Paviours and bricklayers' labourers shift bricks and paving blocks from pallet to work all day. Carried loose, they cost two hands, many trips and sore fingertips. We need a block lifting clamp: a hand tool that picks up a row of blocks by its two ends and carries it in one hand.

Row lengths change from job to job, so the user must be able to set the clamp to any length in the range with bare hands and no loose parts to lose. The setting must not drift under load. The carrying hand alone must be able to hold the clamp open while placing it. Rows often stand close together, so little room is left at their ends. The tool lives outdoors among wet sand, cement dust and grit, and is worn with gloves.

It is a mid-priced trade tool: cost matters, but it must outlast a cheap one. The maker produces steel hand tools for the building trade. It cannot justify hot-forging dies at this volume, and final assembly is by hand.

| Need | Target or limit |
|---|---|
| Yearly volume | 4,000 |
| Row length | 310 to 420 mm |
| Row height | up to 70 mm |
| Free gap at each end of the row | 10 mm |
| Working load | 20 kg row |
| Overload without permanent bending | 30 kg row |
| Friction available at the blocks | 0.3 |
| Life at working load | 50,000 lifts |
| Finger space under the grip | at least 25 mm |
| Mass | at most 2.2 kg |
| Stowed size | at most 350 x 200 x 70 mm |

**Design reasoning**

**What the row asks of the hand**

A 20 kg row weighs 200 N, so each end must carry 100 N by friction. At a coefficient of 0.3 that takes at least 333 N of squeeze. The hand supplies only the lift, so the lift has to make the squeeze, and a heavier row must be squeezed harder. Below the row's top, each jaw has 10 mm to go down into.

**One lever on a beam, not scissors**

Crossed scissor arms are the obvious way to turn lift into squeeze. With their pivot 100 mm above the tips, arms for a 420 mm row are 233 mm long and lean 65 degrees from upright. On a 310 mm row they lean 42 degrees. A fixed jaw face would turn 23 degrees between the two, so each jaw would need its own swivel.

I use a straight beam with a fixed jaw at the rear and one bell crank at the front. Grip, handle, yoke and moving jaw form the crank. Lifting the grip swings the jaw's tip inward, up to 25 degrees, which closes the tips by 35 mm.

The middle of the grip lies 239 mm behind the pivot. The jaws' tips lie 80 mm below it and the row bears there, so the lift alone could squeeze with 200 x 239 / 80 = 598 N, and I size the parts for about that. But the hand sits behind the load's centre, and a wrist that holds the row level turns the lever partly back. What remains follows from the frame, which hangs on the pivot with 100 N of the row at its fixed jaw. A 420 mm row is squeezed with 100 x 410 / 80 = 513 N and needs a friction of 0.20. A 310 mm row gets 100 x 300 / 80 = 375 N and needs 0.27. With jaws 20 mm longer it would get only 100 x 300 / 100 = 300 N and need 0.33. The long lever brings the hand within 39 mm of the load's centre on a 420 mm row, and the price is paid on short ones.

**Setting the length**

A pin through a row of holes is cheap and quick. At 25 mm steps it could leave the jaw 18 degrees off upright, pressing with its tip, and the pin can be lost. A screw sets any length and stays in the tool.

The slide, a 20 x 20 x 2 mm tube, telescopes in a 25 mm square beam with a 2.2 mm wall. The bore is 20.6 mm, so there is 0.6 mm of play before paint. The beam is 235 mm long and ends 4 mm behind the yoke at the shortest setting. Keeping 50 mm of slide inside leaves 185 mm of travel, so the jaws open from 280 to 465 mm. That also takes three 100 mm pavers or seven 65 mm bricks.

An M10 x 1.5 spindle inside the tubes drives the slide. Its lead angle is 3 degrees, so the squeeze cannot turn it back. The nut is a bought cross dowel lying loose in two cross holes of the slide. It rocks when the slide cocks in its play, so the spindle is pulled and not bent. The spindle turns in a 3 mm end plate, trapped between knob and collar with 0.8 mm of end play. The row's load comes through the knob and a washer.

Inward travel ends when the slide meets the end plate. Outward travel ends when a pin through the spindle's free end swings against the nut.

**Jaws that fit a 10 mm gap**

The moving jaw is 6 mm S355 plate, 40 mm wide. It presses with its tip. Its free length below the yoke puts 600 x 67.5 / 240 = 169 MPa in it, or about 253 MPa with a 30 kg row. A 5 mm plate would reach 365 MPa and yield.

The fixed jaw's blade is 6.5 mm thick with 0.7 mm ridges, 7.2 mm in all. It carries about 125 MPa just below its root. Both jaws end level, so the tool stands on their tips. The knob sits in an open trough above the blade and ends 1.5 mm inside the blade's back, so it takes none of the gap.

**Holding it open with the same hand**

At rest the handle's weight turns the crank until a stop bar under the handle meets the slide's top. To keep it there while placing the tool, a finger pulls up on a wire bail fixed to the beam. The bail leans out 53 degrees, because an upright one would stand in the handle's path, and one at 45 degrees would leave the fingers only about 22 mm beside the grip. It is 206 mm long, so a finger reaches it at every setting.

The stop acts only 12 mm from the pivot. A 100 N pull becomes 100 x 239 / 12 = 2 kN there, more than lifting puts on the pivot. The 8 mm rivet then sees 20 MPa in double shear.

The handle rises at 12.5 degrees and bends level at the grip, 61 mm above the beam's axis. A level handle straight from the yoke would leave under 10 mm for fingers. The lip at the grip's rear end reaches 17 mm below the handle's axis and passes 28 mm over the boss, or over 25 mm when play at the rivet lets the handle sag. A lip 23 mm deep would hold the hand better but leave only about 22 mm.

**Making 4,000 a year**

The fixed jaw combines blade, socket, end plate and trough. As a weldment it would be several pieces to hold true to the beam, so it is investment cast in weldable steel, with blended corners. Beam and slide are sawn from precision tube. Moving jaw, stop bar and yoke are laser cut, and the yoke is then pressed into a U. Handle and bail are simple bends. Knob and collar are turned from free-cutting bar. The spindle's thread is rolled on 9 mm rod, whose plain end carries both without turning. The rivet is cold headed and the EPDM grip moulded.

Nut, washer and spring pins are bought. Welded groups are powder coated, and the turned parts, spindle and rivet are zinc plated.

**Putting it together**

1. Weld beam and bail to the fixed jaw, and coat them.
2. Weld handle, stop bar and moving jaw to the yoke. Drill both cheeks in line, and coat.
3. Pin the collar on the spindle.
4. Lay the nut in the slide, run the greased spindle through it and drive the stop pin through the slide's access hole.
5. Feed this group into the beam from the front. Add washer and knob, and pin the knob from the side.
6. Set the yoke over the slide, rivet the pivot and push on the grip with adhesive.

**Check against the brief**

| Need | Verdict |
|---|---|
| Row length 310 to 420 mm | Met: 280 to 465 mm between faces, less 0.7 mm for the ridges |
| Row height 70 mm | Met: the jaws reach 61 mm below the boss, so on a 70 mm row the boss rests on top and the tips end 9 mm above the row's foot |
| End gap 10 mm | Met: 7.2 and 6 mm |
| Friction 0.3, 20 kg | Met, held level: a 420 mm row needs 0.20 and a 310 mm row 0.27. No wrist keeps a 310 mm row level all day, so the hold of a row left to hang is to be worked out and tested |
| Overload 30 kg | Met: moving jaw 253 of 355 MPa, fixed blade about 190 of 300, handle 129 of 235 |
| 50,000 lifts | To be tested; the weld ends on the moving jaw decide it, and are ground smooth |
| Finger space 25 mm | Met: 31 mm over the boss, less up to 2 mm of sag from play at the rivet. With the handle sagged, the lip behind the fingers and the bail beside them each leave 25 mm |
| Mass 2.2 kg | Met: 1.85 kg |
| Stowed size | Met: 308 x 158 x 59 mm |
| Bare-hand setting, no drift | Met by the knob and the lead angle: 3 degrees, where greased steel at a friction of 0.1 holds to about 6; drift under site vibration to be tested |
| Held open by the carrying hand | Met, by the bail |
| Cost | Not costed; to be worked out at 4,000 a year before release |

Short rows are the main weakness. On a 310 mm row the hand is 94 mm behind the load's centre, so holding it level takes 19 N m, which works against the squeeze. That is too much for a day's work and stays open: the grip must move forward. With its middle about 172 mm behind the pivot, the hand would be within 28 mm of the load's centre on both the shortest and the longest row. If the row is left to hang, its front sinks until its centre is under the hand, and the hold in that pose is still to be tested. Hanging does not ease the fixed jaw's need of 0.27, because its force must pass through the pivot in either pose.

The screw is slow: 43 turns for one 65 mm brick and 123 for the whole travel. A 5 mm hexagon socket in the spindle lets a driver do the large changes. The 50 mm overlap has nothing to spare at full opening, where its two ends carry about 400 and 500 N. The tubes shield the thread but are not sealed, so grit will get in and the slide must be drawn out for cleaning, which means driving out the knob's pin. For a tool that lives in wet sand that won't do: the beam's mouth needs a wiper, and the slide's open front end and the access holes for its stop pin need plugs. None of these is in the model yet.

design.py (build123d, millimetres) builds the pieces and their assembly, and ends with product, the parts list, where each made piece names the folder of its shop programs. Its other words: bodies: what moves as one, the first standing still; joins: how the copies of a body hold; joints: a tree, each at 0 in the pose drawn; holds_by: the pair that keeps a setting, or hand, or load; stops: copies that meet at the end of a range; couples: gears, screws, belts and cables; order: each copy with the way it comes from, and how far; show: about six seconds of the product at work; set: formed after fitting; yearly: how many are made in a year; spec: the ratings, loads, sizes and flows of such a product.

FILE: design.py
"""Screw-adjusted brick tong. The beam runs along X, from the fixed jaw at the rear to the pivot at the front."""

from math import cos, radians, sin, sqrt, tan

from build123d import *


OPENING = 280
AXIS_Z = 80  # beam, spindle and pivot above the jaws' tips
STROKE, SWING = 185, 25  # travel of the slide and of the lever
# The weld beads at boss, bail and yoke are left to the welder

# Both jaws
JAW_W, EDGE_R = 40, 1.5
JAW_T, BLADE_T = 6, 6.5  # the moving jaw's plate, the fixed jaw's cast blade
TIP_LAND, TIP_ANGLE = 1, 45
TIP_H, BLADE_TIP_H = ((t - TIP_LAND) * tan(radians(TIP_ANGLE)) for t in (JAW_T, BLADE_T))

# Fixed jaw
BOSS_X, BOSS_W, BOSS_R = 36, 32, 3  # front face of the boss round the beam
LIP_W, LIP_L = 29, 4  # the boss thins toward its weld
ROOT_Z, ROOT_R = -19, 3  # between blade and boss
FLARE_FROM, FLARE_TO, FLARE_R = 2, 14, 6
COVE_Z, COVE_R = 11, 22
TROUGH_D, TROUGH_MOUTH = 23, 36  # between the cheeks: it clears the knob and sheds grit to the rear
RIDGES, RIDGE_PITCH, RIDGE_H, FIRST_RIDGE = 4, 11, 0.7, 5.5
SEAT_X, FLOOR_X, SPINDLE_HOLE = 16, 19, 9.6  # the end plate, between thrust washer and beam
SOCKET_W, FLOOR_R = 25.6, 0.5  # for the beam

# Beam and slide: a telescoping pair of precision tubes, the beam drawn on a mandrel, so that its bore has no bead
BEAM_W, BEAM_L, TUBE_R = 25, 235, 3
BEAM_WALL, SLIDE_W, SLIDE_WALL = 2.2, 20, 2
NOSE_MITRE = 9  # the slide's end: the shut jaw meets its lower edge
NUT_HOLE, PIN_HOLE = 14.3, 4  # the nut rocks in the first; the second takes the stop pin's punch, and oil

# Bail: a U that leans out over the beam's near corner
BAIL_D, BAIL_R, BAIL_LEAN = 6, 10, 53
BAIL_X, BAIL_L, BAIL_REACH = 29, 206, 45

# Spindle, ISO metric M10 x 1.5, rolled on a rod whose plain end carries collar and knob
THREAD_D, PITCH, THREAD_L = 10, 1.5, 207
SPINDLE_X, SPINDLE_L, WIRE_D = -2, 240, 9
HEX_AF, HEX_DEPTH, PILOT_DEPTH = 5.1, 5, 6.5  # socket for a 5 mm key or driver bit, ISO 2936
NUT_D, NUT_L, NUT_DEPTH = 14, 20, 21  # a cross dowel: it rocks in the slide and so cannot bend the spindle
COLLAR_D, COLLAR_L, HUB_BORE, END_PLAY = 14, 10, 9.1, 0.8
WASHER_D, WASHER_BORE, WASHER_T = 20, 10.5, 2  # ISO 7089
PIN_D, PIN_WALL, PIN_SLIT = 3, 0.6, 0.4  # ISO 8752, as squeezed in its hole
KNOB_D, KNOB_L, CHAMFER = 26, 19, 0.5
NECK_D, NECK_L = 18, 11

# Lever, measured from the pivot
JAW_OFFSET, JAW_TOP = 10, 46.5
YOKE_T, YOKE_BACK, YOKE_DROP, YOKE_CORNER = 6, 12, 12.5, 3
HANDLE_D, HANDLE_R, HANDLE_SLOPE = 21.3, 150, 12.5  # half-inch pipe
HANDLE_ROOT = (-8.5, 0, 34.5)  # where the handle leaves the yoke
HANDLE_RISE, HANDLE_LEVEL = 106, 141  # the straights before and after the bend
HANDLE_WALL, WELD_GAP = 2, 0.15  # the gap lies on each side, inside the yoke
HANDLE_SUNK, BAR_TOP, SADDLE_R = 7.5, 7, 11  # the handle in the yoke, and the stop bar below its axis
RIM_D, RIM_H, RIM_R, TAIL_BORE, TAIL_DEPTH = 12, 1.5, 1.3, 6, 1  # the rivet's rolled end
RIVET_D, RIVET_HEAD_D, RIVET_HEAD_H, PIVOT_HOLE = 8, 15, 3.5, 8.1

# Grip
GRIP_L, GRIP_R, GRIP_TAPER, GRIP_SWELL, GRIP_ARCH = 105, 13.5, 1.5, 2, 2
GRIP_BELLY = ((16.5, 7), (17.5, 10), (17.5, 12), (17, 12), (17, 11))  # depth below the axis and corner radius, at even steps
MOUTH_EDGE, END_EDGE = 2, 5
GRIP_SQUEEZE, GRIP_CAP, VENT_D = 1, 6, 4  # the free bore is smaller than the handle
GROOVES, GROOVE_PITCH, FIRST_GROOVE = 16, 5.7, 9
GROOVE_W, GROOVE_ROOT, GROOVE_DEPTH, GROOVE_ARC = 5, 1, 1.2, 170
FINGERS, FINGER_PITCH, FIRST_FINGER = 4, 20, 27
FINGER_R, FINGER_WRAP, FINGER_DROP = 11.5, 22, 13.5

# Worked out
PIVOT_X = OPENING - JAW_OFFSET
SLIDE_PIVOT = PIVOT_X - FLOOR_X
NOSE = JAW_OFFSET / cos(radians(SWING)) - SLIDE_W / 2 * (tan(radians(SWING)) - tan(radians(NOSE_MITRE)))
KNOB_X, COLLAR_X, NUT_X = SEAT_X - WASHER_T, FLOOR_X + END_PLAY, FLOOR_X + NUT_DEPTH
KNOB_PIN_X, COLLAR_PIN_X = KNOB_X - NECK_L / 2, COLLAR_X + COLLAR_L / 2
STOP_PIN_X = NUT_X + STROKE + (NUT_D + PIN_D) / 2 - PITCH / 4  # at full opening the pin swings against the nut
SPINDLE_PINS = [x - SPINDLE_X for x in (KNOB_PIN_X, COLLAR_PIN_X, STOP_PIN_X)]
SLIDE_HOLES = ((NUT_DEPTH, NUT_HOLE), (STOP_PIN_X - FLOOR_X, PIN_HOLE), (SLIDE_PIVOT, PIVOT_HOLE))
JAW_SHOULDER = AXIS_Z + JAW_TOP - JAW_W / 2
YOKE_IN = HANDLE_D + 2 * WELD_GAP
SADDLE_Z = HANDLE_ROOT[2] - (YOKE_T - YOKE_BACK - HANDLE_ROOT[0]) * tan(radians(HANDLE_SLOPE))
YOKE_W = YOKE_IN + 2 * YOKE_T
DRILL_CONE = 1 / 2 / tan(radians(118 / 2))  # height of a drill's point, in diameters
GRIP_BORE = HANDLE_D - GRIP_SQUEEZE
HANDLE_AT = Location(HANDLE_ROOT, (0, HANDLE_SLOPE, 0))
YOKE_SIDE = Plane(HANDLE_AT.inverse() * Plane.XZ.location)  # level, through the pivot, seen from the yoke


def bail_leg(half, corner):
    """Length of a leg that stands on the rounded corner of a square section."""
    return BAIL_REACH - (half - corner) * sqrt(2) * cos(radians(BAIL_LEAN - 45)) - corner


REAR_LEG, FRONT_LEG = bail_leg(BOSS_W / 2, BOSS_R), bail_leg(BEAM_W / 2, TUBE_R)


def sharp_edges(part):
    def is_sharp(edge):
        a, b = (f.normal_at(edge @ 0.5) for f in part.faces() if edge in f.edges())
        return a.get_angle(b) > 30
    return part.edges().filter_by(is_sharp)


def cove_outline():
    with BuildSketch(Plane.XZ) as cove:
        with Locations((SEAT_X, COVE_Z - COVE_R)):
            Rectangle(AXIS_Z, AXIS_Z, align=(Align.MAX, Align.MIN))
        fillet(cove.vertices().sort_by_distance((SEAT_X, 0))[0], COVE_R)
    return cove.sketch


def make_fixed_jaw():
    """Blade, boss and end plate in one casting. Origin: the spindle's axis in the gripping face."""
    tip = -AXIS_Z
    lip = [(BOSS_X - LIP_L, BOSS_W / 2), (BOSS_X, LIP_W / 2)]
    flank = [(-BLADE_T, JAW_W / 2), (FLARE_FROM, JAW_W / 2), (FLARE_TO, BOSS_W / 2), *lip]
    with BuildPart() as jaw:
        with BuildSketch(Plane.XZ) as side:
            Polygon((-BLADE_T, tip), (0, tip), (0, ROOT_Z), *[(x, -z) for x, z in lip], *lip[::-1], (-BLADE_T, BOSS_W / 2), align=None)
            fillet(side.vertices().sort_by_distance((0, ROOT_Z))[0], ROOT_R)
            fillet(side.vertices().group_by(Axis.X)[-2], FLARE_R)
        extrude(amount=JAW_W, both=True)
        with BuildSketch() as plan:
            Polygon(*[(x, -y) for x, y in flank], *flank[::-1], align=None)
            fillet(plan.vertices().filter_by(lambda v: 0 < v.X < BOSS_X), FLARE_R)
        extrude(amount=2 * AXIS_Z, both=True, mode=Mode.INTERSECT)
        extrude(cove_outline(), JAW_W, both=True, mode=Mode.SUBTRACT)
        fillet(sharp_edges(jaw.part).filter_by(lambda e: e.center().Z > LIP_W / 2 and SEAT_X + 1 < e.center().X < BOSS_X - 0.1), BOSS_R)
        fillet(sharp_edges(jaw.part).filter_by(lambda e: e.center().Z > tip + 1 and e.center().X < BOSS_X - 0.1), EDGE_R)
        with BuildSketch(Plane.XZ):
            for k in range(RIDGES):
                z = tip + FIRST_RIDGE + k * RIDGE_PITCH
                Polygon((0, max(z - RIDGE_PITCH + RIDGE_H, tip)), (RIDGE_H, z), (0, z + RIDGE_H), align=None)
        extrude(amount=JAW_W / 2 - EDGE_R, both=True)
        with BuildSketch(Plane.XZ):
            Polygon((-BLADE_T, tip), (-TIP_LAND, tip), (-BLADE_T, tip + BLADE_TIP_H), align=None)
        extrude(amount=JAW_W, both=True, mode=Mode.SUBTRACT)
        with BuildSketch(Plane.YZ.offset(FLOOR_X)):
            RectangleRounded(SOCKET_W, SOCKET_W, TUBE_R)
        extrude(amount=BOSS_X, mode=Mode.SUBTRACT)
        with BuildSketch() as trough:
            Polygon((-BLADE_T, 0), (FLOOR_X, 0), (FLOOR_X, SPINDLE_HOLE / 2), (SEAT_X, SPINDLE_HOLE / 2), (SEAT_X, TROUGH_D / 2),
                    (-BLADE_T, TROUGH_MOUTH / 2), align=None)
            fillet(trough.vertices().sort_by_distance((SEAT_X, TROUGH_D / 2))[0], FLOOR_R)
        revolve(axis=Axis.X, mode=Mode.SUBTRACT)
        fillet(jaw.faces().filter_by_position(Axis.X, FLOOR_X - 0.1, FLOOR_X + 0.1).filter_by(Axis.X)[0].outer_wire().edges(), FLOOR_R)
    return jaw.part


def square_tube(width, wall, length):
    with BuildPart() as tube:
        with BuildSketch(Plane.YZ):
            RectangleRounded(width, width, TUBE_R)
            offset(amount=-wall, mode=Mode.SUBTRACT)
        extrude(amount=length)
    return tube.part


def make_beam():
    return square_tube(BEAM_W, BEAM_WALL, BEAM_L)


def make_slide():
    with BuildPart() as slide:
        add(square_tube(SLIDE_W, SLIDE_WALL, SLIDE_PIVOT + SLIDE_W))
        split(bisect_by=Plane.YZ.offset(SLIDE_PIVOT + NOSE).rotated((0, NOSE_MITRE, 0)), keep=Keep.BOTTOM)
        for x, d in SLIDE_HOLES:
            with Locations(Plane.XZ.shift_origin((x, 0, 0))):
                Hole(d / 2)
    return slide.part


def make_spindle_nut():
    with BuildPart() as nut:
        with BuildSketch(Plane.XZ):
            Circle(NUT_D / 2)
        extrude(amount=NUT_L / 2, both=True)
        Hole(THREAD_D / 2)
    return nut.part


def make_spindle():
    with BuildPart() as spindle:
        with BuildSketch(Plane.XZ) as half:
            Polygon((0, PILOT_DEPTH + DRILL_CONE * HEX_AF), (HEX_AF / 2, PILOT_DEPTH), (HEX_AF / 2, 0), (WIRE_D / 2, 0),
                    (WIRE_D / 2, SPINDLE_L - THREAD_L), (THREAD_D / 2, SPINDLE_L - THREAD_L), (THREAD_D / 2, SPINDLE_L), (0, SPINDLE_L), align=None)
            chamfer([half.vertices().sort_by_distance((THREAD_D, z))[0] for z in (0, SPINDLE_L)], CHAMFER)
        revolve(axis=Axis.Z)
        with BuildSketch():
            RegularPolygon(HEX_AF / 2, 6, major_radius=False)
        extrude(amount=HEX_DEPTH, mode=Mode.SUBTRACT)
        with Locations(*[Plane.XZ.shift_origin((0, 0, z)) for z in SPINDLE_PINS]):
            Hole(PIN_D / 2)
    return spindle.part


def make_collar():
    with BuildPart() as collar:
        with BuildSketch():
            Circle(COLLAR_D / 2)
        extrude(amount=COLLAR_L)
        chamfer(collar.edges().filter_by(GeomType.CIRCLE), CHAMFER)
        Hole(HUB_BORE / 2)
        with Locations(Plane.XZ.shift_origin((0, 0, COLLAR_L / 2))):
            Hole(PIN_D / 2)
    return collar.part


def make_knob():
    # The rim's diamond knurl is pressed on the lathe and drawn smooth
    with BuildPart() as knob:
        with BuildSketch(Plane.XZ) as half:
            Polygon((HUB_BORE / 2, 0), (NECK_D / 2, 0), (NECK_D / 2, NECK_L), (KNOB_D / 2, NECK_L), (KNOB_D / 2, KNOB_L),
                    (HUB_BORE / 2, KNOB_L), align=None)
            corners = half.vertices()
            chamfer(corners.group_by(Axis.X)[-1] + [corners.sort_by_distance(p)[0] for p in ((NECK_D / 2, 0), (0, KNOB_L))], CHAMFER)
        revolve(axis=Axis.Z)
        with Locations(Plane.XZ.shift_origin((0, 0, NECK_L / 2))):
            Hole(PIN_D / 2)
    return knob.part


def make_washer():
    with BuildPart() as washer:
        with BuildSketch():
            Circle(WASHER_D / 2)
        extrude(amount=WASHER_T)
        Hole(WASHER_BORE / 2)
    return washer.part


def make_spring_pin(length=COLLAR_D):
    with BuildPart() as pin:
        with BuildSketch():
            Circle(PIN_D / 2)
            Circle(PIN_D / 2 - PIN_WALL, mode=Mode.SUBTRACT)
            Rectangle(PIN_SLIT, PIN_D, align=(Align.CENTER, Align.MIN), mode=Mode.SUBTRACT)
        extrude(amount=length / 2, both=True)
    return pin.part


def make_knob_pin():
    return make_spring_pin(NECK_D)


def make_bail():
    with BuildPart() as bail:
        with BuildLine(Plane.XZ) as path:
            FilletPolyline((0, -REAR_LEG), (0, 0), (BAIL_L, 0), (BAIL_L, -FRONT_LEG), radius=BAIL_R)
        with BuildSketch(Plane.XY.offset(-REAR_LEG)):
            Circle(BAIL_D / 2)
        sweep(path=path.line)
    return bail.part


def jaw_outline():
    with BuildSketch() as outline:
        Rectangle(JAW_SHOULDER, JAW_W, align=(Align.MIN, Align.CENTER))
        with Locations((JAW_SHOULDER, 0)):
            Circle(JAW_W / 2)
    return outline.face()


def make_moving_jaw():
    """Lies on its gripping face. Origin: the middle of the tip."""
    with BuildPart() as jaw:
        extrude(jaw_outline(), JAW_T)
        fillet(jaw.edges().group_by(Axis.Z)[-1].sort_by(Axis.X)[1:], EDGE_R)
        with BuildSketch(Plane.XZ):
            Polygon((0, TIP_LAND), (TIP_H, JAW_T), (0, JAW_T), align=None)
        extrude(amount=JAW_W, both=True, mode=Mode.SUBTRACT)
    return jaw.part


def make_yoke():
    """A strip pressed into a U round the handle, whose axis is X."""
    with BuildPart() as yoke:
        with BuildSketch(Plane.YZ):
            for width, mode in ((YOKE_W, Mode.ADD), (YOKE_IN, Mode.SUBTRACT)):
                Circle(width / 2, mode=mode)
                Rectangle(width, AXIS_Z, align=(Align.CENTER, Align.MAX), mode=mode)
        extrude(amount=JAW_W)
        with BuildSketch(YOKE_SIDE) as side:
            with Locations((-YOKE_BACK, -YOKE_DROP)):
                Rectangle(YOKE_BACK + JAW_OFFSET, AXIS_Z, align=Align.MIN)
            fillet(side.vertices().sort_by_distance((-YOKE_BACK, -YOKE_DROP))[0], YOKE_CORNER)
        extrude(amount=YOKE_W, both=True, mode=Mode.INTERSECT)
        with Locations(YOKE_SIDE):
            Hole(PIVOT_HOLE / 2)
    return yoke.part


def bar_outline():
    with BuildSketch() as outline:
        with Locations((0, -BAR_TOP)):
            Rectangle(HANDLE_D, SADDLE_Z - BAR_TOP - SLIDE_W / 2, align=(Align.CENTER, Align.MAX))
        Circle(SADDLE_R, mode=Mode.SUBTRACT)
    return outline.face()


def make_stop_bar():
    """Closes the back of the yoke under the handle. The open lever rests with its foot on the slide."""
    with BuildPart() as bar:
        extrude(bar_outline(), YOKE_T)
    return bar.part


def handle_path():
    with BuildLine(Plane.XZ) as path:
        rise = Line((HANDLE_SUNK, 0), (-HANDLE_RISE, 0))
        bend = JernArc(rise @ 1, rise % 1, HANDLE_R, HANDLE_SLOPE)
        PolarLine(bend @ 1, HANDLE_LEVEL, 180 + HANDLE_SLOPE)
    return path.wire()


def make_handle():
    with BuildPart() as handle:
        with BuildSketch(Plane.YZ.offset(HANDLE_SUNK)):
            Circle(HANDLE_D / 2)
            Circle(HANDLE_D / 2 - HANDLE_WALL, mode=Mode.SUBTRACT)
        sweep(path=handle_path())
    return handle.part


def grip_crown(x):
    """Radius of the grip's round back, and the height of its centre, at x from the mouth."""
    swell = 4 * x / GRIP_L * (1 - x / GRIP_L)
    return GRIP_R - GRIP_TAPER * x / GRIP_L + GRIP_SWELL * swell, GRIP_ARCH * swell


def make_grip():
    """Runs along X from its mouth."""
    with BuildPart() as grip:
        for k, (drop, corner) in enumerate(GRIP_BELLY):
            x = GRIP_L * k / (len(GRIP_BELLY) - 1)
            r, z = grip_crown(x)
            with BuildSketch(Plane.YZ.offset(x)):
                with BuildLine():
                    FilletPolyline((-r, z), (-r, -drop), (r, -drop), (r, z), radius=corner)
                    CenterArc((0, z), r, 0, 180)
                make_face()
        loft()
        fillet(grip.faces().sort_by(Axis.X)[0].edges(), MOUTH_EDGE)
        fillet(grip.faces().sort_by(Axis.X)[-1].edges(), END_EDGE)
        for k in range(GROOVES):
            x = FIRST_GROOVE + k * GROOVE_PITCH
            r, z = grip_crown(x)
            with BuildSketch(Plane(origin=(x, 0, z)).rotated(((180 - GROOVE_ARC) / 2, 0, 0))):
                with BuildLine():
                    top, root = r + GROOVE_DEPTH / 4, r - GROOVE_DEPTH
                    RadiusArc((-GROOVE_W / 2, top), (-GROOVE_ROOT / 2, root), GROOVE_W / 2)
                    Line((-GROOVE_ROOT / 2, root), (GROOVE_ROOT / 2, root))
                    RadiusArc((GROOVE_ROOT / 2, root), (GROOVE_W / 2, top), GROOVE_W / 2)
                    Line((GROOVE_W / 2, top), (-GROOVE_W / 2, top))
                make_face()
            revolve(axis=Axis((0, 0, z), (1, 0, 0)), revolution_arc=GROOVE_ARC, mode=Mode.SUBTRACT)
        with Locations(*[(FIRST_FINGER + k * FINGER_PITCH, 0, FINGER_WRAP - FINGER_DROP) for k in range(FINGERS)]):
            Torus(FINGER_WRAP + FINGER_R, FINGER_R, rotation=(0, -90, 0), mode=Mode.SUBTRACT)
        for d, depth in ((GRIP_BORE, GRIP_L - GRIP_CAP), (VENT_D, GRIP_L)):
            with BuildSketch(Plane.YZ):
                Circle(d / 2)
            extrude(amount=depth, mode=Mode.SUBTRACT)
    return grip.part


def make_rivet(tail=0):
    """Semi-tubular rivet with its tail rolled over; given a tail's length, as it is before setting. Origin: under the head."""
    with BuildPart() as rivet:
        with BuildSketch(Plane.XZ) as half:
            with BuildLine():
                Polyline((0, -RIVET_HEAD_H), (0, YOKE_W + tail), (RIVET_D / 2, YOKE_W + tail), (RIVET_D / 2, 0), (RIVET_HEAD_D / 2, 0))
                TangentArc((0, -RIVET_HEAD_H), (RIVET_HEAD_D / 2, 0), tangent=(1, 0))
            make_face()
            if not tail:
                with Locations((TAIL_BORE / 2, YOKE_W)):
                    Rectangle((RIM_D - TAIL_BORE) / 2, RIM_H, align=Align.MIN)
                fillet(half.vertices().group_by(Axis.Y)[-1], RIM_R)
            floor = YOKE_W - TAIL_DEPTH
            Polygon((0, floor - DRILL_CONE * TAIL_BORE), (TAIL_BORE / 2, floor), (TAIL_BORE / 2, YOKE_W + tail),
                    (0, YOKE_W + tail), align=None, mode=Mode.SUBTRACT)
        revolve(axis=Axis.Z)
    return rivet.part


if __name__ == "__main__":
    axis, pivot = Location((0, 0, AXIS_Z)), Location((PIVOT_X, 0, AXIS_Z))
    forward, rearward, across = (0, 90, 0), (0, -90, 0), (90, 0, 0)
    handle_end = (pivot * HANDLE_AT * Pos(handle_path() @ 1)).position
    spring_pin = make_spring_pin()
    assembly = Compound(children=[
        axis * make_fixed_jaw(),  # Fixed jaw-1
        axis * Location((FLOOR_X, 0, 0)) * make_beam(),  # Beam-1
        axis * Rot(BAIL_LEAN, 0, 0) * Location((BAIL_X, 0, BAIL_REACH)) * make_bail(),  # Bail-1
        axis * Location((FLOOR_X, 0, 0)) * make_slide(),  # Slide-1
        axis * Location((NUT_X, 0, 0), forward) * make_spindle_nut(),  # Spindle nut-1
        axis * Location((SPINDLE_X, 0, 0), forward) * make_spindle(),  # Spindle-1
        axis * Location((COLLAR_X, 0, 0), forward) * make_collar(),  # Collar-1
        axis * Location((KNOB_X, 0, 0), forward) * make_washer(),  # Washer-1
        axis * Location((KNOB_X, 0, 0), rearward) * make_knob(),  # Knob-1
        axis * Location((KNOB_PIN_X, 0, 0), across) * make_knob_pin(),  # Knob pin-1
        *[axis * Location((x, 0, 0), across) * spring_pin for x in (COLLAR_PIN_X, STOP_PIN_X)],  # Spring pin
        Location(Plane((OPENING, 0, 0), x_dir=(0, 0, 1), z_dir=(1, 0, 0))) * make_moving_jaw(),  # Moving jaw-1
        pivot * HANDLE_AT * make_yoke(),  # Yoke-1
        pivot * Location((-YOKE_BACK, 0, SADDLE_Z)) * Plane.YZ.location * make_stop_bar(),  # Stop bar-1
        pivot * HANDLE_AT * make_handle(),  # Handle-1
        Location(handle_end + (GRIP_L - GRIP_CAP, 0, 0), (0, 0, 180)) * make_grip(),  # Grip-1
        pivot * Location((0, YOKE_W / 2, 0), across) * make_rivet(),  # Rivet-1
    ])

PAINT = "#a8a28c paint"
BRICK = 50
LOAD, SQUEEZE, FINGER_PULL = 200, 600, 100  # newtons: a 20 kg row on the grip, the jaws' push on the row, fingers under the bail


def thread(male, start, end):
    return [{"male": male, "d": THREAD_D, "pitch": PITCH, "from": [0, 0, start], "to": [0, 0, end]}]


product = {
    "name": "Screw-adjusted brick tong",
    "yearly": 4000,

    "pieces": {
        "Fixed jaw": {"folder": "fixed_jaw", "material": "cast steel", "finish": PAINT},  # the weldable grade G20Mn5
        "Beam": {"folder": "beam", "material": "mild steel S235", "finish": PAINT},
        "Bail": {"folder": "bail", "material": "structural steel S355", "finish": PAINT},
        "Slide": {"folder": "slide", "material": "structural steel S355", "finish": PAINT},
        "Spindle": {"folder": "spindle", "material": "mild steel S235", "finish": "zinc steel", "threads": thread(True, SPINDLE_L - THREAD_L, SPINDLE_L)},
        "Collar": {"folder": "collar", "material": "free-cutting steel 11SMnPb30", "finish": "zinc steel"},
        "Knob": {"folder": "knob", "material": "free-cutting steel 11SMnPb30", "finish": "zinc steel"},
        "Moving jaw": {"folder": "moving_jaw", "material": "structural steel S355", "finish": PAINT},
        "Yoke": {"folder": "yoke", "material": "mild steel S235", "finish": PAINT},
        "Stop bar": {"folder": "stop_bar", "material": "mild steel S235", "finish": PAINT},
        "Handle": {"folder": "handle", "material": "mild steel S235", "finish": PAINT},
        "Grip": {"folder": "grip", "material": "rubber EPDM", "finish": "black rubber"},
        "Rivet": {"folder": "rivet", "material": "cold-heading steel C10C", "finish": "zinc steel", "set": True},
        "Spindle nut": {"bought": "cross dowel nut M10 14x20", "material": "free-cutting steel 11SMnPb30", "finish": "zinc steel",
                        "threads": thread(False, -NUT_D / 2, NUT_D / 2)},
        "Washer": {"bought": "ISO7089 M10"},
        "Knob pin": {"bought": "spring pin ISO 8752 3x18", "material": "stainless spring steel 301", "finish": "stainless steel"},
        "Spring pin": {"bought": "spring pin ISO 8752 3x14", "material": "spring steel", "finish": "blackened steel"},
    },
    "bodies": {
        "frame": ["Fixed jaw-1", "Beam-1", "Bail-1", "Washer-1"],
        "spindle": ["Spindle-1", "Collar-1", "Knob-1", "Knob pin-1", "Spring pin-1", "Spring pin-2"],
        "slide": ["Slide-1", "Spindle nut-1"],
        "lever": ["Moving jaw-1", "Yoke-1", "Stop bar-1", "Handle-1", "Grip-1", "Rivet-1"],
    },
    "joins": [
        ["Beam-1", "Fixed jaw-1", "weld"], ["Bail-1", "Beam-1", "weld"], ["Bail-1", "Fixed jaw-1", "weld"],  # MIG fillets
        ["Yoke-1", "Moving jaw-1", "weld"],  # MIG fillets; their lower ends are ground smooth against fatigue
        ["Handle-1", "Yoke-1", "weld"], ["Stop bar-1", "Yoke-1", "weld"], ["Handle-1", "Stop bar-1", "weld"],  # MIG
        ["Knob pin-1", "Knob-1", "press"], ["Knob pin-1", "Spindle-1", "press"],
        ["Spring pin-1", "Collar-1", "press"], ["Spring pin-1", "Spindle-1", "press"], ["Spring pin-2", "Spindle-1", "press"],
        ["Grip-1", "Handle-1", "press"],  # pushed on over grip adhesive as well
        ["Rivet-1", "Yoke-1", "stake"],
    ],
    "joints": [
        {"name": "knob", "type": "hinge", "on": "frame", "moves": "spindle", "at": [SEAT_X, 0, AXIS_Z], "axis": [-1, 0, 0],
         "range": [0, 360 * STROKE / PITCH]},
        {"name": "width", "type": "slide", "on": "frame", "moves": "slide", "at": [FLOOR_X + BEAM_L, 0, AXIS_Z], "axis": [1, 0, 0],
         "range": [0, STROKE]},
        {"name": "lift", "type": "hinge", "on": "slide", "moves": "lever", "at": [PIVOT_X, 0, AXIS_Z], "axis": [0, 1, 0],
         "range": [0, SWING], "holds_by": "hand"},
    ],
    "couples": [{"follows": "width", "drive": "knob", "ratio": PITCH / 360, "between": ["Spindle nut-1", "Spindle-1"]}],
    "stops": [
        {"joint": "width", "at": 0, "between": ["Slide-1", "Fixed jaw-1"]},
        {"joint": "width", "at": STROKE, "between": ["Spindle nut-1", "Spring pin-2"]},
        {"joint": "lift", "at": 0, "between": ["Stop bar-1", "Slide-1"]},
        {"joint": "lift", "at": SWING, "between": ["Moving jaw-1", "Slide-1"]},
    ],
    "order": [
        # Frame and lever are each welded and powder coated before anything else goes on them
        {"put": ["Fixed jaw-1"]},
        {"put": ["Beam-1"], "from": [1, 0, 0], "travel": 20},
        {"put": ["Bail-1"], "from": [0, -1, 1], "travel": 20},
        {"group": "screw", "steps": [
            {"put": ["Spindle-1"]},
            {"put": ["Collar-1"], "from": [-1, 0, 0], "travel": 40},
            {"put": ["Spring pin-1"], "from": [0, -1, 0], "travel": 20},
        ]},
        {"group": "telescope", "steps": [
            {"put": ["Slide-1"]},
            {"put": ["Spindle nut-1"], "from": [0, -1, 0], "travel": 25},
            {"put": ["@screw"], "from": [-1, 0, 0], "travel": 230},  # greased, and run through the nut with a driver in its socket
            {"put": ["Spring pin-2"], "from": [0, -1, 0], "travel": 25},
        ]},
        {"put": ["@telescope"], "from": [1, 0, 0], "travel": 270},
        {"put": ["Washer-1"], "from": [-1, 0, 0], "travel": 30},
        {"put": ["Knob-1"], "from": [-1, 0, 0], "travel": 30},
        {"put": ["Knob pin-1"], "from": [0, -1, 0], "travel": 35},
        {"group": "lever", "steps": [
            {"put": ["Yoke-1"]},
            {"put": ["Handle-1"], "from": [-cos(radians(HANDLE_SLOPE)), 0, sin(radians(HANDLE_SLOPE))], "travel": 25},
            {"put": ["Stop bar-1"], "from": [-1, 0, 0], "travel": 15},
            {"put": ["Moving jaw-1"], "from": [1, 0, 0], "travel": 15},
        ]},
        {"put": ["@lever"], "from": [0, 0, 1], "travel": 120},
        {"put": ["Rivet-1"], "from": [0, 1, 0], "travel": 45},
        {"put": ["Grip-1"], "from": [-1, 0, 0], "travel": 110},
    ],
    "show": [
        {"move": {"knob": 360 * BRICK / PITCH}, "seconds": 2, "steady": True},
        {"move": {"lift": 20}, "seconds": 1.2},
        {"move": {"lift": 0}, "seconds": 1},
        {"move": {"knob": 0}, "seconds": 2, "steady": True},
    ],
    "spec": {
        "grams": 1850,
        "work": [{"drive": "knob", "by": "finger", "out": "width", "travel": STROKE}],
        "loads": [
            {"joint": "lift", "newtons": LOAD},
            {"on": "Bail-1", "newtons": FINGER_PULL, "way": [0, 0, 1]},
            {"on": "Fixed jaw-1", "newtons": SQUEEZE, "way": [-1, 0, 0], "at": [0, 0, FIRST_RIDGE]},
            {"on": "Moving jaw-1", "newtons": SQUEEZE, "way": [1, 0, 0], "at": [OPENING, 0, FIRST_RIDGE]},
        ],
    },
}
